We build small robot arms and need a harmonic drive (strain wave) gear reducer for the wrist joint, without its motor.
The joint has no other output bearing, so the reducer also carries the arm beyond it.

1. Volume: 3,000 units a year.
2. Ratio 100:1. The motor gives 0.11 N m at 2,000 rpm; the output must then give 7.8 N m.
3. Torque: 28 N m at each start and stop, 54 N m momentarily in a collision.
4. Tilting moment on the output: 40 N m.
5. Backlash: 10 arcsec at most at the output.
6. Life: 8,000 hours at rated torque and speed.
7. Size: 36 mm long at most over everything. Mass: 450 g at most.
8. Outer link: a 70 mm pilot bore, or a 48 mm spigot 2 mm high at the rear. Eight M3 bolts pass through the unit on a 64 mm circle. Our rear face has two spare pockets on that circle, 6.5 mm wide and 4 mm deep, opposite each other and midway between bolts.
9. Inner link, at the front, which also carries the motor: a 50 mm pilot bore and M3 bolts on a 44 mm circle. They use eight places of a twelve-hole pattern; every third place is free for your use.
10. All our bolts are class 12.9, tightened to 2 N m.
11. Motor shaft: 8 mm with a 3 x 3 parallel key, up to 0.2 mm off the joint's axis. It enters from the front, and its far end must stay reachable for an encoder. We secure your input part endwise. Cables run outside.
12. The motor and the input parts must come off without opening the output bearing.
13. Indoors, 0 to 40 °C. We seal the mounting faces and the shaft; grease must not leak between the unit's own parts.

The maker is a precision turning and grinding shop. Its gear hobs end at module 0.3, and it has no mandrels for thin sleeves.

## Design

## What the brief asks of each part

- The output turns at 2,000 / 100 = 20 rpm. The efficiency needed is 7.8 / (100 × 0.11) = 71%. At that efficiency a motor driving into a 54 N m collision puts 54 / (100 × 0.71) = 0.76 N m on the input.
- The flexspline bends twice per input turn: 2 × 2,000 × 60 × 8,000 = 1.9 × 10⁹ cycles. It has to stay below its fatigue limit.
- An M3 bolt at 2 N m clamps with about 2 / (0.2 × 0.003) = 3,300 N. With friction of 0.15, eight bolts hold 127 N m on the 64 mm circle and 87 N m on the 44 mm circle. Both exceed 54 N m, so the mounting joints need no dowels.

## Three choices that set the layout

| Choice | Option | Result at the brief's limits |
|---|---|---|
| Flexspline | Cup, closed at the rear | Clamped inside its 34 mm bore. Eight M3 on a 20 mm circle, which leaves 4 mm of diaphragm round their heads, hold 8 × 3,300 × 0.15 × 0.010 = 40 N m, under 54, and the boss crowds the shaft's end |
| | Toothed ring with a second rigid spline | Short, but the second mesh adds play: 0.001 mm at 17.5 mm radius is 12 arcsec |
| | **Hat, rim outward** | Torque goes straight to the 64 mm circle and the middle stays open |
| Output bearing | Two ball rows | A second row about 5 mm further on makes the unit 37.5 mm long, over 36 |
| | **One row of crossed rollers** | Takes tilting and thrust both ways in one raceway |
| Input | Cam fixed on the shaft | A 0.2 mm offset exceeds the 0.175 mm lift, so one mesh zone would disengage |
| | **Sliding cross coupling** | The cam centres itself in the mesh |

From the rear, the length is 3 mm of screw heads, 2.4 of rim, 15.1 of bearing, 6.5 of circular spline and 5.5 of projecting hub: 32.5 mm.

## Teeth finer than the hobs

A two-tooth difference at 100:1 means 200 teeth on the flexspline and 202 in the circular spline. At module 0.3, 200 teeth need a 60 mm pitch diameter, which does not fit inside the 44 mm bolt circle. Module 0.175 gives 35 mm and 35.35 mm. The teeth are therefore cut by broaching tools: ring dies outside, a broach inside.

The tips stand at 35.17 mm and 35.19 mm, so the round flexspline slides in at any clocking. The cam then lifts it by 0.15 mm over the balls. The tube opens as a cone, which makes about 0.175 mm at the mouth, half the difference of the pitch diameters. The flanks follow that cone, and splines and wave generators are measured and paired to run without play.

## A tube that bends and still carries 54 N m

The tube wall is 0.27 mm. Its shear stress at 54 N m is 54,000 / (2π × 17.13² × 0.27) = 108 MPa. Under the tooth roots the wall is 0.34 mm. Plain ring bending there is only 210,000 × 0.17 × 3 × 0.15 / 17.2² = 54 MPa, but the notch at the root and bending between the balls add to it. I estimate an amplitude of 460 MPa at 28 N m, against a fatigue limit of 565 MPa for peened steel at 38 HRC. Unpeened, the limit is about 490 MPa, so peening stays.

With no mandrel, a thin tube can't be turned and toothed from outside. The outside and the teeth are finished while the wall is thick, and the bore is thinned afterwards. The bar comes quenched and tempered, so no quench distorts the teeth.

## The output bearing and its way in

Forty-four rollers, 3.5 mm across and 3.4 mm long, lie alternately crossed on a 50 mm circle. With 22 rollers per direction and 2.3 mm of each roller bearing on its flank, static capacity is 44 × 0.95 × 22 × 2.3 × 3.5 × 0.707 = 5.2 kN. The 40 N m moment equals 2 × 40 / 0.050 = 1.6 kN, a factor of 3.

Both rings are one piece. The rollers enter through a 6 mm radial hole, which a dowelled plug closes. The raceway is ground with the plug in place, so the rollers cross no step.

## Wave generator and backlash

The bought flexible bearing is 25 x 34 x 6 mm with 23 balls of 3.175 mm. It sits on an oval cam of 25.34 by 24.72 mm.

A slider joins hub and cam with two pairs of tongues at right angles. Hub and cam can shift 0.3 mm either way. Each pair has 0.015 mm of play, acting at about 11.8 mm radius. At the output the two pairs give 2 × 0.015 / 11.8 / 100 rad = 5 arcsec, half the allowance. That is why tongues and slots are ground and sliders graded.

## Materials and processes at 3,000 a year

| Piece | Material | Process | What it asks of the shape |
|---|---|---|---|
| Flexspline | 42CrMo4 | Turned from hollow bar, toothed, bored, drilled, peened, bore ground | Teeth open at the mouth, tapering off to the rear |
| Circular spline | Ductile iron | Turned, drilled, milled, broached | Teeth right through |
| Outer and inner ring | 100Cr6 | Turned from tube, drilled, tapped, raceway induction hardened, ground | Relief groove at the vee's root |
| Loading plug | 100Cr6 | Turned, milled, hardened, ground | Dowel hole to repeat its position |
| Hub | 42CrMo4 | Turned, reamed, slots milled and ground, keyway broached | Keyway right through |
| Cam | 42CrMo4 | Turned, slots milled, slots and oval ground | Relief beside the shoulder |
| Slider | Sintered steel | Pressed, sintered, tongues ground, oil filled | Flat levels along one pressing direction |

Bought: the flexible bearing, rollers, a 49 x 58 x 4.5 lip seal, two O-rings, dowel, rub washer, snap ring and six M3x8 screws. Seal and O-rings are nitrile, enough for 0 to 40 °C. The rim O-ring is squeezed from 1.5 to 1.15 mm, the spigot O-ring from 0.6 to 0.48 mm. The unit holds no cables or hoses.

## Assembly and removal

1. Stand the inner ring in the outer ring and load the rollers, each turned 90 degrees from the last. Fit plug, dowel, grease and lip seal.
2. Fit the thin O-ring, the circular spline and four screws.
3. From the rear, fit the large O-ring, the flexspline and two screws. Their heads use the host's spare pockets.
4. Press the flexible bearing on the cam. Stack slider, cam and washer on the hub and close with the snap ring.
5. Grease the wave generator and ease it in from the front while turning it. Check that the mesh zones lie opposite each other.

For service, the motor comes off and the wave generator draws out at the front by hand. The output bearing stays closed.

## Verdict on each target

| Target | Verdict |
|---|---|
| 3,000 a year | Processes chosen for it; cost not worked out |
| 100:1 | Met: 200 / 2, with the motor on the circular spline's link |
| 7.8 N m from 0.11 N m | To be tested, also at 0 °C, where the grease drags most; needs 71% efficiency |
| 28 N m start and stop | To be tested; estimated 460 against 565 MPa |
| 54 N m momentary | Bolted joints hold. Flexspline to be tested: estimated 765 MPa against a yield of 1,050. The torque at which the teeth jump is still to be worked out |
| 40 N m tilting | Met by calculation, factor 3 on the rollers |
| 10 arcsec | To be tested; coupling 5, teeth paired to none. Each 0.01 mm of play at the motor's key adds another 5, so the keyway's fit must be set before release |
| 8,000 hours | To be tested; flexible bearing estimated at 11,000 |
| 36 mm, 450 g | Length met at 32.5 mm. Mass met by estimate: outer group 213, inner group 128 and input group 56 make 397 g, though over my own budget of 374 g |
| Mounting faces, shaft and key | Met: 70 mm outside, 48 mm recess 2.9 mm deep, 50 mm front pilot, 3.5 mm holes on 64 and 44 mm circles, screw heads 5.5 by 3 mm in your 6.5 by 4 mm pockets, 8 H7 bore with a 3 mm keyway |
| 0.2 mm shaft offset | Met: 0.3 mm |
| Far shaft end reachable | Met: open right through |
| Input removable | Met: 34.3 mm over the wave generator, 35.19 mm through the circular spline |
| Grease kept in | To be tested, above all round the loading plug: it has a 0.005 mm fit but no seal, and a sealant there isn't in the model yet |

Trade-offs I accept:

- The flexspline's fatigue margin depends on peening.
- Splines and wave generators are replaced as paired sets.
- The unit's own two rear screws hold only about 32 N m, so full torque needs the host's bolts fitted.
- The hub has no endwise lock of its own and relies on the host.

design.py (build123d, millimetres) builds the pieces and their assembly, and ends with product, the parts list, where each made piece names the folder of its shop programs. Its other words: bodies: what moves as one, the first standing still; joins: how the copies of a body hold; joints: a tree, each at 0 in the pose drawn; flexible: thin and springy; couples: gears, screws, belts and cables; order: each copy with the way it comes from, and how far; show: about six seconds of the product at work; stands: false if it is held, hung or bolted down; mounted: what a wall, door or bench holds; hosted: borne by the machine named in part_of; bends: pressed aside as the other moves; part_of: the larger machine; yearly: how many are made in a year; spec: the ratings, loads, sizes and flows of such a product; turn: leaves its place by turning.

FILE: design.py
"""Strain wave gear unit, size 14, hat type, 100:1, with crossed roller output bearing and sliding cross coupling."""
import math

from build123d import *


# Whole unit. The rear is the flexspline's rim, the front the hub's end.
UNIT_D, UNIT_LENGTH = 70, 29.5
EDGE, FINE_EDGE = 0.4, 0.2
LEAD_IN = 0.3
BOLT_HOLE_D = 3.5

# Screws, ISO 4762 M3x8, and their tapped holes
SCREW_D, SCREW_PITCH, SCREW_LENGTH = 3, 0.5, 8
HEAD_D, HEAD_H, SOCKET_AF, SOCKET_DEPTH, KNURLS, KNURL_DEPTH = 5.5, 3, 2.5, 1.65, 30, 0.1
TAP_DRILL_D, THREAD_DEPTH, TAP_HOLE_DEPTH, DRILL_POINT = 2.5, 6.5, 7.5, 140

# Gearing. The tube opens as a cone at each end of the cam's long axis: by LIFT over the balls, and so by one module at the mouth.
# The flanks follow the envelope of the teeth's paths along that cone. Teeth on the long axis bear at the mouth, those 17 degrees on over
# the balls, those 22 degrees on at the rear, all without play. Splines and wave generator are measured and paired into sets.
MODULE, FLEX_TEETH, SPLINE_TEETH = 0.175, 200, 202
RATIO = FLEX_TEETH / (SPLINE_TEETH - FLEX_TEETH)
LIFT = 0.15
FLANK_R, FLANK_ANGLE, DEDENDUM = 0.135, 7, 0.16  # S-shaped flanks: a round head, a short straight at this angle, a fully round root
FLEX_TIP_D, SPLINE_TIP_D = 35.17, 35.19  # the flexspline slides in while it is round
BROACH_RELIEF = 0.04  # a broach's own roots stand this far clear of the turned tips, on diameter

# Flexspline. Outer mounting face of size 14 units: pilots 70 and 48, eight M3 bolts on PCD 64.
RIM_H, RECESS_D, RECESS_FILLET = 2.4, 48, 0.8
FLEX_LENGTH, KNEE_R = 23.8, 1.2
FLEX_WALL, FLEX_FACE, FLEX_TAPER, MOUTH_EDGE = 0.27, 5, 7, 0.1
FLEX_GRIP = 0.002  # the ground bore is paired with its bearing, 0 to 0.005 tight: a push of 60 N at most
RIM_SPIGOT_H = 0.8  # the diaphragm stands on a spigot, which centres the rim in the outer ring's ground bore
DIAPHRAGM_Z = RIM_H + RIM_SPIGOT_H
OUTER_PCD, OUTER_BOLTS, REAR_SCREWS = 64, 8, 2
OUTER_BOLT_START = 180 / OUTER_BOLTS

# Crossed roller bearing, 38 x 70 x 15.1
BEARING_H, OUTER_H, INNER_H = 15.1, 14.1, 13.7
OUTER_BORE, INNER_D, INNER_BORE = 51, 49, 38
INNER_WAIST, WAIST_H, KNEE_RELIEF = 36, 7, 1.2
ROLLER_D, ROLLER_LENGTH, ROLLERS, ROLLER_PCD = 3.5, 3.4, 44, 50  # the rollers are graded to the ground vees, for a light preload
RACE_Z, RELIEF_W, RELIEF_DEPTH = 5.2, 0.7, 0.1  # from the outer ring's rear face
VEE = ROLLER_D / math.sqrt(2)
PLUG_D, PLUG_PLAY, PLUG_ANGLE, PLUG_SET_BACK = 6, 0.005, 90, 0.2
PLUG_HEAD_D, PLUG_HEAD_H, PLUG_SLOT_W, PLUG_SLOT_DEPTH = 7, 1.2, 1, 0.6
PLUG_SEAT_D, PLUG_END_PLAY = 7.2, 0.05  # the head stops the plug this far past its place, and the dowel draws it back
PLUG_END_R = UNIT_D / 2 - PLUG_SET_BACK
PLUG_SEAT_R = PLUG_END_R - PLUG_HEAD_H - PLUG_END_PLAY
PIN_D, PIN_LENGTH, PIN_R = 3, 10, 31.3  # ISO 2338 m6 in H7 holes
PIN_HOLE_DEPTH, PIN_DRILL_D, PIN_DRILL_DEPTH = 10.2, 2.8, 11

# Seals
SEAL_D, SEAL_TRACK_D, SEAL_TRACK_W, SEAL_NOTCHES, SEAL_NOTCH_W = 58, 54, 1.8, 12, 2
SEAL_H, SEAL_CASE, SEAL_WEB = 4.5, 1.2, 1.6
SEAL_GRIP, LIP_GRIP = 0.25, 0.3  # the rubber case over its seat on diameter, as ISO 6194; the lip into its land a side
SEAT_FILLET, LIP_RELIEF_D, LIP_RELIEF_H = 0.5, 55.5, 1.2
RIM_ORING_D, RIM_CORD, RIM_GROOVE_W, RIM_GROOVE_DEPTH = 53, 1.5, 2.5, 1.15
SPIGOT_CORD, SPIGOT_GROOVE_D, SPIGOT_GROOVE_DEPTH = 0.6, 39.6, 0.48

# Circular spline. Inner mounting face of size 14 units: pilot 50, eight M3 bolts on PCD 44.
SPLINE_D, SPLINE_H = 50, 6.5
SPIGOT_H, SPIGOT_PLAY = 2, 0.02
INNER_PCD, INNER_HOLES, FRONT_SCREWS = 44, 12, 4
POCKET_W, POCKET_DEPTH = 6.2, 3.5

# Flexible ball bearing, 25 x 34 x 6
WAVE_BORE, WAVE_D, WAVE_H, WAVE_RING, WAVE_SET_BACK = 25, 34, 6, 0.9, 0.3
FLEX_BORE = WAVE_D - FLEX_GRIP
BALL_D, BALLS, BALL_PLAY = 3.175, 23, 0.02  # 1/8 inch balls, close together under a stout race, so that the flexspline bends little between them
BALL_PCD = (WAVE_BORE + WAVE_D) / 2
SEPARATOR_W, SEPARATOR_H, SEPARATOR_BACK, GREASE_H = 1.6, 5.2, 1.5, 2

# Hub: bore 8 H7 with a keyway for a 3 x 3 parallel key, DIN 6885
HUB_D, HUB_LENGTH, HUB_BORE, KEY_W, KEY_TOP = 15, 18.5, 8, 3, 5.4
FLANGE_D, FLANGE_H, SLOT_W, SLOT_FLOOR = 25, 3, 4, 8.2

# Sliding cross coupling
FLOAT, SLIDER_END_PLAY, SNAP_END_PLAY, LOOSE = 0.3, 0.1, 0.15, 0.03
TONGUE_PLAY = 0.015  # ground flanks, the sliders graded to their slots; both pairs together are 5 arcsec of backlash at the output, of the 10 allowed
FLOAT_BORE = HUB_D + 2 * FLOAT
SLIDER_RIM_D = 30
SLIDER_H, SLIDER_RIM_H = 3 - SLIDER_END_PLAY, 1.5
TONGUE_ID, TONGUE_OD, TONGUE_H = 19, 24, 2.8
CAM_SHOULDER_D, CAM_SHOULDER_H, CAM_SLOT_DEPTH, CAM_RELIEF_D = 26.2, 0.5, 3, 24.4
CAM_GRIP = 0.01  # the ground oval over the bearing's bore, as k5
CAM_LIFT = LIFT + BALL_PLAY - CAM_GRIP / 2  # makes up for the play that is left in the bearing
LOBE_ANGLE = 35  # the oval is two lobes, which reach this far to either side of the long axis, and two flatter arcs between them
LOBE_OFFSET = CAM_LIFT / (1 - (1 - LOBE_ANGLE / 90) / math.cos(math.radians(LOBE_ANGLE)))
CAM_H, CAM_FACE_D = WAVE_H + CAM_SHOULDER_H, 24.2
WASHER_D, WASHER_H = 22, 0.5
SNAP_D, SNAP_H, SNAP_GAP, GROOVE_D, GROOVE_W = 17.9, 1.2, 2, 14.4, 1.3

# Heights above the rear screw heads
RIM_Z = HEAD_H
OUTER_Z = RIM_Z + RIM_H
SPLINE_Z = OUTER_Z + BEARING_H
INNER_Z = SPLINE_Z - INNER_H
ROLLER_Z = OUTER_Z + RACE_Z
WAVE_Z = RIM_Z + FLEX_LENGTH - WAVE_SET_BACK - WAVE_H
CAM_Z = WAVE_Z - CAM_SHOULDER_H
HUB_Z = RIM_Z + UNIT_LENGTH - HUB_LENGTH
SLIDER_Z = HUB_Z + FLANGE_H
WASHER_Z = CAM_Z + CAM_H
SNAP_Z = WASHER_Z + WASHER_H + SNAP_END_PLAY
GROOVE_Z = SNAP_Z + SNAP_H - GROOVE_W - HUB_Z

# How things stand about z: first rear screw, first front screw, keyway, gap of the snap ring
OUTER_TURN, INNER_TURN, INPUT_TURN, SNAP_TURN = -45, 31.5, 155, 125

# The flexspline's teeth face the circular spline's gaps on the cam's long axis.
LONG_AXIS = INPUT_TURN + 90
SPLINE_START = LONG_AXIS - INNER_TURN - (LONG_AXIS - OUTER_TURN) * FLEX_TEETH / SPLINE_TEETH
FLEX_TOOTHING = FLEX_TEETH, FLEX_TIP_D + BROACH_RELIEF, 180 / FLEX_TEETH
SPLINE_TOOTHING = SPLINE_TEETH, SPLINE_TIP_D - BROACH_RELIEF, SPLINE_START

ON_END = (Align.CENTER, Align.CENTER, Align.MIN)


def polar(radius, angle):
    return radius * math.cos(math.radians(angle)), radius * math.sin(math.radians(angle))


def ring_of(pcd, count, start=0):
    return [polar(pcd / 2, start + 360 * k / count) for k in range(count)]


def oval(d):
    """The wave generator's outline, long along x and as far round as a circle of diameter d."""
    lobe_r = d / 2 + CAM_LIFT - LOBE_OFFSET
    with BuildSketch(mode=Mode.PRIVATE) as sketch:
        with BuildLine():
            lobes = [CenterArc(polar(LOBE_OFFSET, turn), lobe_r, turn - LOBE_ANGLE, 2 * LOBE_ANGLE) for turn in (0, 180)]
            for lobe, other in (lobes, lobes[::-1]):
                TangentArc(lobe @ 1, other @ 0, tangent=lobe % 1)
        make_face()
    return sketch.face()


OUTER_BOLT_PLACES = ring_of(OUTER_PCD, OUTER_BOLTS, OUTER_BOLT_START)
REAR_SCREW_PLACES = ring_of(OUTER_PCD, REAR_SCREWS)
INNER_PLACES = ring_of(INNER_PCD, INNER_HOLES)
FRONT_SCREW_PLACES = ring_of(INNER_PCD, FRONT_SCREWS)
PIN_PLACE = polar(PIN_R, PLUG_ANGLE)
BALL_TRACK = Pos(Z=WAVE_H / 2) * oval(BALL_PCD).outer_wire()
BALL_PLACES = [BALL_TRACK @ (k / BALLS) for k in range(BALLS)]


def tooth_gaps(count, tip_d, start, steps=2, stock=0.0):
    """Points on the three arcs of each tooth gap (head, root, head), in order round the ring; the first gap lies at the angle start.
    The teeth point from the pitch circle toward tip_d. With stock, the gaps are that much shallower."""
    pitch_r, half_gap, lean = MODULE * count / 2, math.pi * MODULE / 4, math.radians(FLANK_ANGLE)
    addendum = tip_d / 2 - pitch_r
    tip_lean = math.asin(math.sin(lean) + abs(addendum) / FLANK_R)
    root_r = (half_gap - DEDENDUM * math.tan(lean)) * math.cos(lean) / (1 - math.sin(lean))
    head_leans = [tip_lean + (lean - tip_lean) * k / steps for k in range(steps + 1)]
    root_leans = [lean + (math.pi - 2 * lean) * k / steps for k in range(steps + 1)]
    head = [(FLANK_R * (math.sin(a) - math.sin(lean)), half_gap + FLANK_R * (math.cos(lean) - math.cos(a))) for a in head_leans]
    root = [(root_r * (1 - math.sin(a)) - DEDENDUM, root_r * math.cos(a)) for a in root_leans]
    arcs = head, root, [(height, -across) for height, across in reversed(head)]

    def place(k, height, across):
        radius = pitch_r + math.copysign(1, addendum) * (height + stock)
        return polar(radius, start + 360 * k / count - math.degrees(across / radius))

    return [[place(k, *point) for point in arc] for k in range(count) for arc in arcs]


def tooth_ring(*sizes):
    """The face inside those gaps; straights join the arcs, along the flanks and across the tips."""
    arcs, edges = tooth_gaps(*sizes), []
    for arc, following in zip(arcs, arcs[1:] + arcs[:1]):
        edges += [Edge.make_three_point_arc(*arc), Edge.make_line(arc[-1], following[0])]
    return Face(Wire(edges))


def vee_outline(land_r, z, way):
    """A 90 degree raceway with its relief groove, from the rear up; way is 1 in the outer ring and -1 in the inner."""
    root = ROLLER_PCD / 2 + way * VEE
    mouth, neck = abs(root - land_r), RELIEF_W / 2
    lower = [(land_r, mouth), (root - way * neck, neck), (root + way * RELIEF_DEPTH, neck)]
    return [(r, z - h) for r, h in lower] + [(r, z + h) for r, h in reversed(lower)]


def section(points):
    """Half section for a revolve about z, from (radius, height) corners."""
    with BuildSketch(Plane.XZ) as sketch:
        Polygon(*points, align=None)
    return sketch.sketch


def tongues(turn, stock=0.0):
    """Plan of two opposite tongues of the slider."""
    with BuildSketch() as sketch:
        Circle(TONGUE_OD / 2)
        Circle(TONGUE_ID / 2, mode=Mode.SUBTRACT)
        Rectangle(SLIDER_RIM_D, SLOT_W - TONGUE_PLAY + 2 * stock, rotation=turn, mode=Mode.INTERSECT)
    return sketch.sketch


def blind_hole(d, depth, mouth_d):
    """A drilled hole from z = 0 upward, with its chamfer and the drill's point."""
    point = d / 2 / math.tan(math.radians(DRILL_POINT / 2))
    with BuildPart(mode=Mode.PRIVATE) as hole:
        revolve(section([(0, 0), (mouth_d / 2, 0), (d / 2, (mouth_d - d) / 2), (d / 2, depth), (0, depth + point)]), Axis.Z)
    return hole.part


def tapped_hole():
    """M3 from z = 0 upward, the thread at its major diameter."""
    with BuildPart(mode=Mode.PRIVATE) as hole:
        add(blind_hole(TAP_DRILL_D, TAP_HOLE_DEPTH, SCREW_D + 2 * FINE_EDGE))
        Cylinder(SCREW_D / 2, THREAD_DEPTH, align=ON_END)
    return hole.part


def make_flexspline():
    """Thick rim with its spigot, thin diaphragm and tube, 200 teeth at the mouth."""
    # Round, as it comes off the machines; the wave generator springs the mouth oval and the teeth into mesh
    bore, tube, tip, spigot = FLEX_BORE / 2, FLEX_BORE / 2 + FLEX_WALL, FLEX_TIP_D / 2, (OUTER_BORE - SPIGOT_PLAY) / 2
    rim, recess, floor, teeth_z = UNIT_D / 2, RECESS_D / 2, DIAPHRAGM_Z - FLEX_WALL, FLEX_LENGTH - FLEX_FACE
    with BuildPart() as part:
        with BuildSketch(Plane.XZ) as half:
            Polygon((recess + FINE_EDGE, 0), (rim - EDGE, 0), (rim, EDGE), (rim, RIM_H - FINE_EDGE), (rim - FINE_EDGE, RIM_H),
                    (spigot, RIM_H), (spigot, DIAPHRAGM_Z - FINE_EDGE), (spigot - FINE_EDGE, DIAPHRAGM_Z), (tube, DIAPHRAGM_Z),
                    (tube, teeth_z - FLEX_TAPER), (tip, teeth_z), (tip, FLEX_LENGTH - MOUTH_EDGE), (tip - MOUTH_EDGE, FLEX_LENGTH),
                    (bore + MOUTH_EDGE, FLEX_LENGTH), (bore, FLEX_LENGTH - WAVE_SET_BACK), (bore, floor), (recess, floor), (recess, FINE_EDGE), align=None)
            for corner, radius in (((bore, floor), KNEE_R), ((tube, DIAPHRAGM_Z), KNEE_R - FLEX_WALL), ((recess, floor), RECESS_FILLET)):
                fillet(half.vertices().sort_by_distance(corner)[0], radius)
        revolve(axis=Axis.Z)
        with Locations(*OUTER_BOLT_PLACES, *REAR_SCREW_PLACES):
            Cylinder(BOLT_HOLE_D / 2, RIM_H, align=ON_END, mode=Mode.SUBTRACT)
            Cone(BOLT_HOLE_D / 2 + FINE_EDGE, BOLT_HOLE_D / 2, FINE_EDGE, align=ON_END, mode=Mode.SUBTRACT)
        with BuildSketch(Plane.XY.offset(FLEX_LENGTH)):
            Circle(tip + 1)
            add(tooth_ring(*FLEX_TOOTHING), mode=Mode.SUBTRACT)
        extrude(amount=-(FLEX_FACE + FLEX_TAPER), mode=Mode.SUBTRACT)
    return part.part


def make_circular_spline():
    """Origin in the face that lies on the inner ring."""
    outside, tip, spigot = SPLINE_D / 2, SPLINE_TIP_D / 2, (INNER_BORE - SPIGOT_PLAY) / 2
    with BuildPart() as part:
        revolve(section([(tip + EDGE, -SPIGOT_H), (spigot - EDGE, -SPIGOT_H), (spigot, EDGE - SPIGOT_H), (spigot, 0), (outside - FINE_EDGE, 0), (outside, FINE_EDGE),
                         (outside, SPLINE_H - EDGE), (outside - EDGE, SPLINE_H), (tip + FINE_EDGE, SPLINE_H), (tip, SPLINE_H - FINE_EDGE),
                         (tip, EDGE - SPIGOT_H)]), Axis.Z)
        with Locations(*[(x, y, SPLINE_H) for x, y in INNER_PLACES]):
            CounterSinkHole(BOLT_HOLE_D / 2, BOLT_HOLE_D / 2 + FINE_EDGE, counter_sink_angle=90)
        for width, depth, taper in ((POCKET_W, POCKET_DEPTH, 0), (POCKET_W + 2 * FINE_EDGE, FINE_EDGE, 45)):  # the screws' pockets, then their chamfer
            with BuildSketch(Plane.XY.offset(SPLINE_H)):
                with PolarLocations((INNER_PCD + POCKET_W) / 2, FRONT_SCREWS):
                    SlotCenterToCenter(POCKET_W, width)
            extrude(amount=-depth, taper=taper, mode=Mode.SUBTRACT)
        with BuildSketch(Plane.XY.offset(-SPIGOT_H)):
            add(tooth_ring(*SPLINE_TOOTHING))
        extrude(amount=SPIGOT_H + SPLINE_H, mode=Mode.SUBTRACT)
    return part.part


def make_outer_ring():
    outside, bore, seat, relief = UNIT_D / 2, OUTER_BORE / 2, SEAL_D / 2, LIP_RELIEF_D / 2
    floor = OUTER_H - SEAL_H
    with BuildPart() as part:
        with BuildSketch(Plane.XZ) as half:
            Polygon((bore, FINE_EDGE), (bore + FINE_EDGE, 0), (outside - EDGE, 0), (outside, EDGE), (outside, OUTER_H - EDGE), (outside - EDGE, OUTER_H),
                    (seat + EDGE, OUTER_H), (seat, OUTER_H - EDGE), (seat, floor), (relief, floor), (bore, floor - LIP_RELIEF_H),
                    *reversed(vee_outline(bore, RACE_Z, 1)), align=None)
            fillet(half.vertices().sort_by_distance((seat, floor))[0], SEAT_FILLET)
        revolve(axis=Axis.Z)
        with BuildSketch():
            Circle(RIM_ORING_D / 2 + RIM_GROOVE_W)
            Circle(RIM_ORING_D / 2, mode=Mode.SUBTRACT)
        extrude(amount=RIM_GROOVE_DEPTH, mode=Mode.SUBTRACT)
        with Locations(*[(x, y, OUTER_H) for x, y in OUTER_BOLT_PLACES]):
            CounterSinkHole(BOLT_HOLE_D / 2, BOLT_HOLE_D / 2 + FINE_EDGE, counter_sink_angle=90)
        with Locations(*OUTER_BOLT_PLACES):
            Cone(BOLT_HOLE_D / 2 + FINE_EDGE, BOLT_HOLE_D / 2, FINE_EDGE, align=ON_END, mode=Mode.SUBTRACT)
        with Locations(*REAR_SCREW_PLACES):
            add(tapped_hole(), mode=Mode.SUBTRACT)
        with Locations(Plane((*polar(PLUG_SEAT_R, PLUG_ANGLE), RACE_Z), z_dir=(*polar(1, PLUG_ANGLE), 0))):  # the rollers' way in
            CounterSinkHole(PLUG_D / 2, PLUG_D / 2 + LEAD_IN, PLUG_SEAT_R, counter_sink_angle=90)
            Cylinder(PLUG_SEAT_D / 2, outside - PLUG_SEAT_R, align=ON_END, mode=Mode.SUBTRACT)
        with Locations(PIN_PLACE):
            add(blind_hole(PIN_DRILL_D, PIN_DRILL_DEPTH, PIN_D + 2 * FINE_EDGE), mode=Mode.SUBTRACT)
            Cylinder(PIN_D / 2, PIN_HOLE_DEPTH, align=ON_END, mode=Mode.SUBTRACT)
    return part.part


def make_inner_ring():
    outside, bore, waist, groove = INNER_D / 2, INNER_BORE / 2, INNER_WAIST / 2, SPIGOT_GROOVE_D / 2
    ledge = INNER_H - SPIGOT_GROOVE_DEPTH
    with BuildPart() as part:
        revolve(section([(waist + KNEE_RELIEF, 0), (outside - FINE_EDGE, 0), (outside, FINE_EDGE), *vee_outline(outside, ROLLER_Z - INNER_Z, -1),
                         (outside, INNER_H - 2 * EDGE), (outside - EDGE, INNER_H), (groove, INNER_H), (groove, ledge), (bore, ledge),
                         (bore, WAIST_H + bore - waist), (waist, WAIST_H), (waist, KNEE_RELIEF)]), Axis.Z)
        with Locations(*[Location((x, y, INNER_H), (180, 0, 0)) for x, y in INNER_PLACES]):
            add(tapped_hole(), mode=Mode.SUBTRACT)
    return part.part


def make_loading_plug():
    """Lies along +x from the bearing's centre. It is pinned in while the raceway is ground, so its share of the vee is flush; a blade in the slot clocks it."""
    # The head stops it just past its place
    bore, shoulder = OUTER_BORE / 2, PLUG_END_R - PLUG_HEAD_H
    with BuildPart() as part:
        with BuildSketch(Plane.YZ.offset(bore)):
            Circle((PLUG_D - PLUG_PLAY) / 2)
        extrude(amount=shoulder - bore)
        with BuildSketch(Plane.YZ.offset(shoulder)):
            Circle(PLUG_HEAD_D / 2)
        extrude(amount=PLUG_HEAD_H)
        chamfer(part.faces().sort_by(Axis.X)[-1].edges(), FINE_EDGE)
        with BuildSketch(Plane.YZ.offset(PLUG_END_R)):
            Rectangle(PLUG_SEAT_D, PLUG_SLOT_W)
        extrude(amount=-PLUG_SLOT_DEPTH, mode=Mode.SUBTRACT)
        revolve(section(vee_outline(ROLLER_PCD / 2, 0, 1)), Axis.Z, mode=Mode.SUBTRACT)
        with Locations((PIN_R, 0)):
            Hole(PIN_D / 2)
        with Locations((PIN_R, 0, -PLUG_D / 2)):
            Cone(PIN_D / 2 + LEAD_IN, PIN_D / 2, LEAD_IN, align=ON_END, mode=Mode.SUBTRACT)
    return part.part


def make_hub():
    """The keyway points to +x, the two slots to +y and -y."""
    bore, sleeve, flange, groove = HUB_BORE / 2, HUB_D / 2, FLANGE_D / 2, GROOVE_D / 2
    with BuildPart() as part:
        revolve(section([(bore + FINE_EDGE, 0), (flange - FINE_EDGE, 0), (flange, FINE_EDGE), (flange, FLANGE_H), (sleeve, FLANGE_H),
                         (sleeve, GROOVE_Z), (groove, GROOVE_Z), (groove, GROOVE_Z + GROOVE_W), (sleeve, GROOVE_Z + GROOVE_W),
                         (sleeve, HUB_LENGTH - EDGE), (sleeve - EDGE, HUB_LENGTH), (bore + EDGE, HUB_LENGTH), (bore, HUB_LENGTH - EDGE), (bore, FINE_EDGE)]), Axis.Z)
        with BuildSketch():
            Rectangle(KEY_TOP, KEY_W, align=(Align.MIN, Align.CENTER))
            with PolarLocations(SLOT_FLOOR, 2, 90):
                Rectangle(flange, SLOT_W, align=(Align.MIN, Align.CENTER))
        extrude(amount=HUB_LENGTH, mode=Mode.SUBTRACT)
    return part.part


def make_slider(stock=0.0):
    """Rear tongues along y for the hub, front tongues along x for the cam, with that grinding stock on their flanks; the wide rim keeps the ball separator in."""
    bore = FLOAT_BORE / 2
    with BuildPart() as part:
        Cylinder(SLIDER_RIM_D / 2, SLIDER_RIM_H, align=ON_END)
        Cylinder(TONGUE_OD / 2, SLIDER_H, align=ON_END)
        Hole(bore)
        # The lead-in ends in a flat, so that its punch has no feather edge
        revolve(section([(bore, 0), (bore + FINE_EDGE + LEAD_IN, 0), (bore + FINE_EDGE, LEAD_IN), (bore, LEAD_IN)]), Axis.Z, mode=Mode.SUBTRACT)
        for z, turn, height in ((0, 90, -TONGUE_H), (SLIDER_H, 0, TONGUE_H)):
            extrude(Pos(Z=z) * tongues(turn, stock), height)
        chamfer(part.edges().filter_by(GeomType.LINE).group_by(Axis.Z)[0], LEAD_IN + stock)
    return part.part


def make_cam():
    """Long along x; the slots lie along its short axis. The oval is ground on a round blank, and runs out in a relief at the shoulder."""
    bore, shoulder, relief, face = FLOAT_BORE / 2, CAM_SHOULDER_D / 2, CAM_RELIEF_D / 2, CAM_FACE_D / 2
    seat_z = CAM_SHOULDER_H + RELIEF_W
    with BuildPart() as part:
        revolve(section([(bore + LEAD_IN, 0), (shoulder, 0), (shoulder, CAM_SHOULDER_H), (relief, CAM_SHOULDER_H), (relief, seat_z), (shoulder, seat_z),
                         (shoulder, CAM_H - shoulder + face), (face, CAM_H), (bore + EDGE, CAM_H), (bore, CAM_H - EDGE), (bore, LEAD_IN)]), Axis.Z)
        with BuildSketch(Plane.XY.offset(CAM_SHOULDER_H)):
            Circle(CAM_SHOULDER_D)
            add(oval(WAVE_BORE + CAM_GRIP), mode=Mode.SUBTRACT)
        extrude(amount=WAVE_H, mode=Mode.SUBTRACT)
        with BuildSketch(Plane.XZ):
            Rectangle(SLOT_W, CAM_SLOT_DEPTH, align=(Align.CENTER, Align.MIN))
            Trapezoid(SLOT_W + 2 * LEAD_IN, LEAD_IN, 45, align=(Align.CENTER, Align.MIN))
        extrude(amount=CAM_SHOULDER_D, both=True, mode=Mode.SUBTRACT)
    return part.part


def make_wave_inner_ring():
    """Oval, as it sits on the cam."""
    with BuildPart() as part:
        with BuildSketch():
            add(oval(WAVE_BORE + 2 * WAVE_RING))
            add(oval(WAVE_BORE), mode=Mode.SUBTRACT)
        extrude(amount=WAVE_H)
        chamfer(part.edges().filter_by(GeomType.CIRCLE), FINE_EDGE / 2)
        with BuildSketch(Plane(BALL_TRACK @ 0, z_dir=BALL_TRACK % 0)):
            Circle((BALL_D + BALL_PLAY) / 2)
        sweep(path=BALL_TRACK, mode=Mode.SUBTRACT)
    return part.part


def make_wave_outer_ring():
    with BuildPart() as part:
        Cylinder(WAVE_D / 2, WAVE_H, align=ON_END)
        Hole(WAVE_D / 2 - WAVE_RING)
        chamfer(part.edges().filter_by(GeomType.CIRCLE), FINE_EDGE)
        with Locations((0, 0, WAVE_H / 2)):
            Torus(BALL_PCD / 2, (BALL_D + BALL_PLAY) / 2, mode=Mode.SUBTRACT)
    return part.part


def make_ball():
    with BuildPart() as part:
        Sphere(BALL_D / 2)
    return part.part


def make_ball_separator():  # a crown that snaps over the balls from the rear
    with BuildPart() as part:
        with BuildSketch(Plane.XY.offset(-SEPARATOR_BACK)):
            add(oval(BALL_PCD + SEPARATOR_W))
            add(oval(BALL_PCD - SEPARATOR_W), mode=Mode.SUBTRACT)
        extrude(amount=SEPARATOR_H)
        with Locations(*BALL_PLACES):
            Sphere(BALL_D / 2 + BALL_PLAY, mode=Mode.SUBTRACT)
    return part.part


def make_grease():
    # The fill over the balls at the front; the same grease lies on teeth, coupling and rollers
    with BuildPart() as part:
        with BuildSketch(Plane.XY.offset(WAVE_H)):
            Circle(WAVE_D / 2 - WAVE_RING - LOOSE)
            add(oval(WAVE_BORE + 2 * WAVE_RING), mode=Mode.SUBTRACT)
        extrude(amount=-GREASE_H)
        fillet(part.faces().sort_by(Axis.Z)[-1].edges(), EDGE)
        with Locations(*BALL_PLACES):
            Sphere(BALL_D / 2 + BALL_PLAY, mode=Mode.SUBTRACT)
    return part.part


def make_rub_washer():
    with BuildPart() as part:
        Cylinder(WASHER_D / 2, WASHER_H, align=ON_END)
        Hole(HUB_D / 2 + LOOSE)
    return part.part


def make_snap_ring():
    with BuildPart() as part:
        with BuildSketch():
            Circle(SNAP_D / 2)
            Circle(GROOVE_D / 2, mode=Mode.SUBTRACT)
            Rectangle(SNAP_D, SNAP_GAP, align=(Align.MIN, Align.CENTER), mode=Mode.SUBTRACT)
        extrude(amount=SNAP_H)
    return part.part


def make_roller():
    with BuildPart() as part:
        Cylinder(ROLLER_D / 2, ROLLER_LENGTH)
        chamfer(part.edges().filter_by(GeomType.CIRCLE), FINE_EDGE)
    return part.part


def make_lip_seal():
    """Closed toward the front; the lip points to the rollers and is drawn into the inner ring by its grip."""
    outside, land = (SEAL_D + SEAL_GRIP) / 2, INNER_D / 2
    lip = [(0.5, SEAL_H), (0.2, SEAL_H - 0.6), (0.6, 2.2), (-LIP_GRIP, 1), (0.4, 0.3), (1.5, 0.3), (1.5, SEAL_H - SEAL_WEB)]
    with BuildPart() as part:
        revolve(section([(outside - SEAL_CASE, SEAL_H - SEAL_WEB), (outside - SEAL_CASE, 0), (outside - EDGE, 0), (outside, EDGE), (outside, SEAL_H - EDGE),
                         (outside - EDGE, SEAL_H), *[(land + out, z) for out, z in lip]]), Axis.Z)
        with BuildSketch(Plane.XY.offset(SEAL_H)):
            Circle((SEAL_TRACK_D + SEAL_TRACK_W) / 2)
            Circle((SEAL_TRACK_D - SEAL_TRACK_W) / 2, mode=Mode.SUBTRACT)
        extrude(amount=-FINE_EDGE, mode=Mode.SUBTRACT)
        with BuildSketch(Plane.XY.offset(SEAL_H)):
            with PolarLocations(SEAL_TRACK_D / 2, SEAL_NOTCHES):
                Rectangle(SEAL_TRACK_W - EDGE, SEAL_NOTCH_W)
        extrude(amount=-(FINE_EDGE + EDGE), mode=Mode.SUBTRACT)
    return part.part


def o_ring(bore, cord):
    with BuildPart() as part:
        Torus((bore + cord) / 2, cord / 2)
    return part.part


def make_rim_o_ring():
    return o_ring(RIM_ORING_D, RIM_CORD)


def make_spigot_o_ring():
    return o_ring(INNER_BORE, SPIGOT_CORD)


def make_dowel():  # locates and locks the loading plug
    with BuildPart() as part:
        Cylinder(PIN_D / 2, PIN_LENGTH, align=ON_END)
        chamfer(part.edges().filter_by(GeomType.CIRCLE), FINE_EDGE)
    return part.part


def make_screw():
    shank, head, lead = SCREW_D / 2, HEAD_D / 2, 0.35
    with BuildPart() as part:
        revolve(section([(0, -SCREW_LENGTH), (shank - lead, -SCREW_LENGTH), (shank, lead - SCREW_LENGTH), (shank, 0), (head, 0), (head, HEAD_H), (0, HEAD_H)]), Axis.Z)
        fillet(part.faces().sort_by(Axis.Z)[-1].edges(), EDGE)
        with BuildSketch(Plane.XY.offset(HEAD_H)):
            RegularPolygon(SOCKET_AF / 2, 6, major_radius=False)
        extrude(amount=-SOCKET_DEPTH, mode=Mode.SUBTRACT)
        with Locations((0, 0, HEAD_H - EDGE)):
            Cone(shank - EDGE, shank, EDGE, align=ON_END, mode=Mode.SUBTRACT)
        with BuildSketch(Plane.XY.offset(FINE_EDGE)):
            with PolarLocations(head, KNURLS):
                RegularPolygon(KNURL_DEPTH, 4)
        extrude(amount=HEAD_H - 2 * EDGE, mode=Mode.SUBTRACT)
    return part.part


UP, DOWN, CENTRE = [0, 0, 1], [0, 0, -1], [0, 0, 0]
PLUG_TURN = OUTER_TURN + PLUG_ANGLE
PLUG_WAY = [*polar(1, PLUG_TURN), 0]
ROLLER_TURNS = [360 * (k + 1) / ROLLERS for k in range(ROLLERS)]
WAVE_BEARING = f"flexible ball bearing 25 x 34 x 6, {BALLS} balls of {BALL_D}, P5, greased"
BALL_NAMES = [f"Ball-{k + 1}" for k in range(BALLS)]
WAVE_PARTS = ["Wave inner ring-1", "Ball separator-1", "Grease-1", *BALL_NAMES]
FRONT_SCREW_NAMES = [f"Screw-{k + 1}" for k in range(FRONT_SCREWS)]
REAR_SCREW_NAMES = [f"Screw-{FRONT_SCREWS + k + 1}" for k in range(REAR_SCREWS)]

if __name__ == "__main__":
    outer, inner, drive = Rot(Z=OUTER_TURN), Rot(Z=INNER_TURN), Rot(Z=INPUT_TURN)
    wave = Rot(Z=LONG_AXIS) * Pos(Z=WAVE_Z)
    roller, ball, screw = make_roller(), make_ball(), make_screw()
    roller_places = [Rot(Z=PLUG_TURN - turn) * Pos(ROLLER_PCD / 2, 0, ROLLER_Z) * Rot(Y=45 if k % 2 else -45) for k, turn in enumerate(ROLLER_TURNS)]
    assembly = Compound(children=[
        inner * Pos(Z=INNER_Z) * make_inner_ring(),  # Inner ring-1
        inner * Pos(Z=SPLINE_Z) * make_circular_spline(),  # Circular spline-1
        Pos(Z=SPLINE_Z - SPIGOT_GROOVE_DEPTH / 2) * make_spigot_o_ring(),  # Spigot O-ring-1
        *[inner * Pos(x, y, SPLINE_Z + SPLINE_H - POCKET_DEPTH) * screw for x, y in FRONT_SCREW_PLACES],  # Screw
        *[place * roller for place in roller_places],  # Roller
        outer * Pos(Z=OUTER_Z) * make_outer_ring(),  # Outer ring-1
        Rot(Z=PLUG_TURN) * Pos(Z=ROLLER_Z) * make_loading_plug(),  # Loading plug-1
        outer * Pos(*PIN_PLACE, OUTER_Z + PIN_HOLE_DEPTH - PIN_LENGTH) * make_dowel(),  # Dowel-1
        Pos(Z=OUTER_Z + OUTER_H - SEAL_H) * make_lip_seal(),  # Lip seal-1
        Pos(Z=OUTER_Z + RIM_GROOVE_DEPTH / 2) * make_rim_o_ring(),  # Rim O-ring-1
        outer * Pos(Z=RIM_Z) * make_flexspline(),  # Flexspline-1
        *[outer * Pos(x, y, RIM_Z) * Rot(X=180) * screw for x, y in REAR_SCREW_PLACES],  # Screw
        drive * Pos(Z=HUB_Z) * make_hub(),  # Hub-1
        drive * Pos(Z=SLIDER_Z) * make_slider(),  # Slider-1
        wave * Pos(Z=-CAM_SHOULDER_H) * make_cam(),  # Cam-1
        wave * make_wave_inner_ring(),  # Wave inner ring-1
        wave * make_wave_outer_ring(),  # Wave outer ring-1
        wave * make_ball_separator(),  # Ball separator-1
        wave * make_grease(),  # Grease-1
        *[wave * Pos(place) * ball for place in BALL_PLACES],  # Ball
        Pos(Z=WASHER_Z) * make_rub_washer(),  # Rub washer-1
        Rot(Z=SNAP_TURN) * Pos(Z=SNAP_Z) * make_snap_ring(),  # Snap ring-1
    ])

product = {
    "name": "Strain wave gear unit, size 14, hat type, 100:1",
    "yearly": 3000,
    "part_of": "robot joint",
    "stands": False,
    "mounted": ["Circular spline-1"],
    "pieces": {
        # Its 0.27 tube flexes, though its rim is stiff. The hollow bar is bought quenched and tempered to 38 to 42 HRC, so that no quench follows the teeth.
        "Flexspline": {"folder": "flexspline", "material": "alloy steel 42CrMo4", "finish": "bright steel"},
        "Circular spline": {"folder": "circular_spline", "material": "ductile iron", "finish": "steel"},
        "Outer ring": {"folder": "outer_ring", "material": "bearing steel 100Cr6", "finish": "ground steel"},
        "Inner ring": {"folder": "inner_ring", "material": "bearing steel 100Cr6", "finish": "steel"},
        "Loading plug": {"folder": "loading_plug", "material": "bearing steel 100Cr6", "finish": "ground steel"},
        "Hub": {"folder": "hub", "material": "alloy steel 42CrMo4", "finish": "bright steel"},
        "Slider": {"folder": "slider", "material": "sintered steel", "finish": "#b3ada0 steel"},
        "Cam": {"folder": "cam", "material": "alloy steel 42CrMo4", "finish": "steel"},
        "Wave inner ring": {"bought": WAVE_BEARING, "material": "bearing steel 100Cr6", "finish": "steel"},
        "Wave outer ring": {"bought": WAVE_BEARING, "material": "bearing steel 100Cr6", "finish": "steel", "flexible": True},
        "Ball": {"bought": WAVE_BEARING, "material": "bearing steel 100Cr6", "finish": "steel"},
        "Ball separator": {"bought": WAVE_BEARING, "material": "PA6", "finish": "#2a2a2a plastic"},
        "Grease": {"bought": WAVE_BEARING, "material": "grease", "finish": "#dcd61e plastic", "grams": 0.4},
        "Roller": {"bought": "cylindrical roller 3.5 x 3.4, G2", "material": "bearing steel 100Cr6", "finish": "steel"},
        "Lip seal": {"bought": "shaft seal 49 x 58 x 4.5, NBR", "material": "rubber NBR", "finish": "black rubber", "grams": 4},
        "Rim O-ring": {"bought": "ORING 53x1.5"},
        "Spigot O-ring": {"bought": "ORING 38x0.6"},
        "Dowel": {"bought": "ISO2338 3x10"},
        "Rub washer": {"bought": "shim washer DIN 988 15 x 22 x 0.5", "material": "spring steel", "finish": "steel"},
        "Snap ring": {"bought": "plain snap ring for a 15 shaft, section 1.75 x 1.2", "material": "spring steel", "finish": "steel", "flexible": True},
        "Screw": {"bought": "ISO4762 M3x8", "finish": "nickel"},
    },
    "bodies": {
        "inner group": ["Inner ring-1", "Circular spline-1"],
        "outer group": ["Outer ring-1", "Loading plug-1", "Dowel-1", "Lip seal-1", "Rim O-ring-1", "Flexspline-1", "Wave outer ring-1", *REAR_SCREW_NAMES],
        "wave generator": ["Cam-1", *WAVE_PARTS],
        "slider": ["Slider-1"],
        "hub": ["Hub-1", "Rub washer-1", "Snap ring-1"],
    },
    "joins": [
        ["Dowel-1", "Outer ring-1", "press"],
        ["Dowel-1", "Loading plug-1", "press"],
        ["Lip seal-1", "Outer ring-1", "press"],
        ["Wave inner ring-1", "Cam-1", "press"],
        ["Wave outer ring-1", "Flexspline-1", "press"],  # a push fit that the oval keeps tight, and that is drawn out by hand for service
        ["Snap ring-1", "Hub-1", "snap"],
    ],
    "joints": [
        {"name": "output", "type": "hinge", "on": "inner group", "moves": "outer group", "at": [0, 0, ROLLER_Z], "axis": UP},
        {"name": "input", "type": "hinge", "on": "inner group", "moves": "wave generator", "at": [0, 0, WAVE_Z + WAVE_H / 2], "axis": UP, "hosted": True},
        {"name": "slider float", "type": "slide", "on": "wave generator", "moves": "slider", "at": [0, 0, CAM_Z], "axis": [*polar(1, INPUT_TURN), 0], "range": [-FLOAT, FLOAT]},
        {"name": "hub float", "type": "slide", "on": "slider", "moves": "hub", "at": [0, 0, SLIDER_Z], "axis": [*polar(1, LONG_AXIS), 0], "range": [-FLOAT, FLOAT]},
    ],
    # Each turn of the cam rolls the flexspline's 200 teeth round the circular spline's 202, and so turns it back by two teeth.
    "couples": [{"follows": "output", "drive": "input", "ratio": -1 / RATIO, "between": ["Flexspline-1", "Cam-1"]}],
    "bends": [["Wave outer ring-1", name] for name, (x, y, _) in zip(BALL_NAMES, BALL_PLACES) if abs(x) > abs(y)],
    # Both splines are centred by their spigots. The six screws take 2 N m and thread locker. The wave generator is turned as it is eased in.
    "order": [
        {"put": ["Inner ring-1"]},
        {"put": ["Outer ring-1"], "from": UP, "travel": 20},
        *[{"put": [f"Roller-{k + 1}"], "turn": {"at": CENTRE, "axis": UP, "angle": turn - 360}, "from": PLUG_WAY, "travel": 15} for k, turn in enumerate(ROLLER_TURNS)],
        {"put": ["Loading plug-1"], "from": PLUG_WAY, "travel": 12},
        {"put": ["Dowel-1"], "from": DOWN, "travel": 12},
        {"put": ["Lip seal-1"], "from": UP, "travel": 10},
        {"put": ["Spigot O-ring-1"], "from": UP, "travel": 5},
        {"put": ["Circular spline-1"], "from": UP, "travel": 10},
        {"put": FRONT_SCREW_NAMES, "from": UP, "travel": 15},
        {"put": ["Rim O-ring-1"], "from": DOWN, "travel": 5},
        {"put": ["Flexspline-1"], "from": DOWN, "travel": 25},
        {"put": REAR_SCREW_NAMES, "from": DOWN, "travel": 10},
        {"group": "cam and bearing", "steps": [
            {"put": ["Cam-1"]},
            {"put": ["Wave outer ring-1", *WAVE_PARTS], "from": UP, "travel": 10}]},
        {"group": "wave generator", "steps": [
            {"put": ["Hub-1"]},
            {"put": ["Slider-1"], "from": UP, "travel": 20},
            {"put": ["@cam and bearing"], "from": UP, "travel": 15},
            {"put": ["Rub washer-1"], "from": UP, "travel": 8},
            {"put": ["Snap ring-1"], "from": UP, "travel": 8}]},
        {"put": ["@wave generator"], "from": UP, "travel": 16},
    ],
    "show": [
        {"move": {"input": 720}, "seconds": 2, "steady": True},
        {"move": {"input": 19440}, "seconds": 4, "steady": True},
    ],
    "spec": {
        "size": [UNIT_D, UNIT_D, UNIT_LENGTH + HEAD_H],
        "grams": 374,
        "mates": [["Outer ring-1", f"PCD {OUTER_PCD}"], ["Flexspline-1", f"PCD {OUTER_PCD}"], ["Circular spline-1", f"PCD {INNER_PCD}"]],
        "work": [{"drive": "input", "by": "motor", "out": "output", "travel": 360 / RATIO, "newtons": 7800, "rated": 110}],
        "loads": [{"joint": "output", "newton_metres": 54}],
    },
}
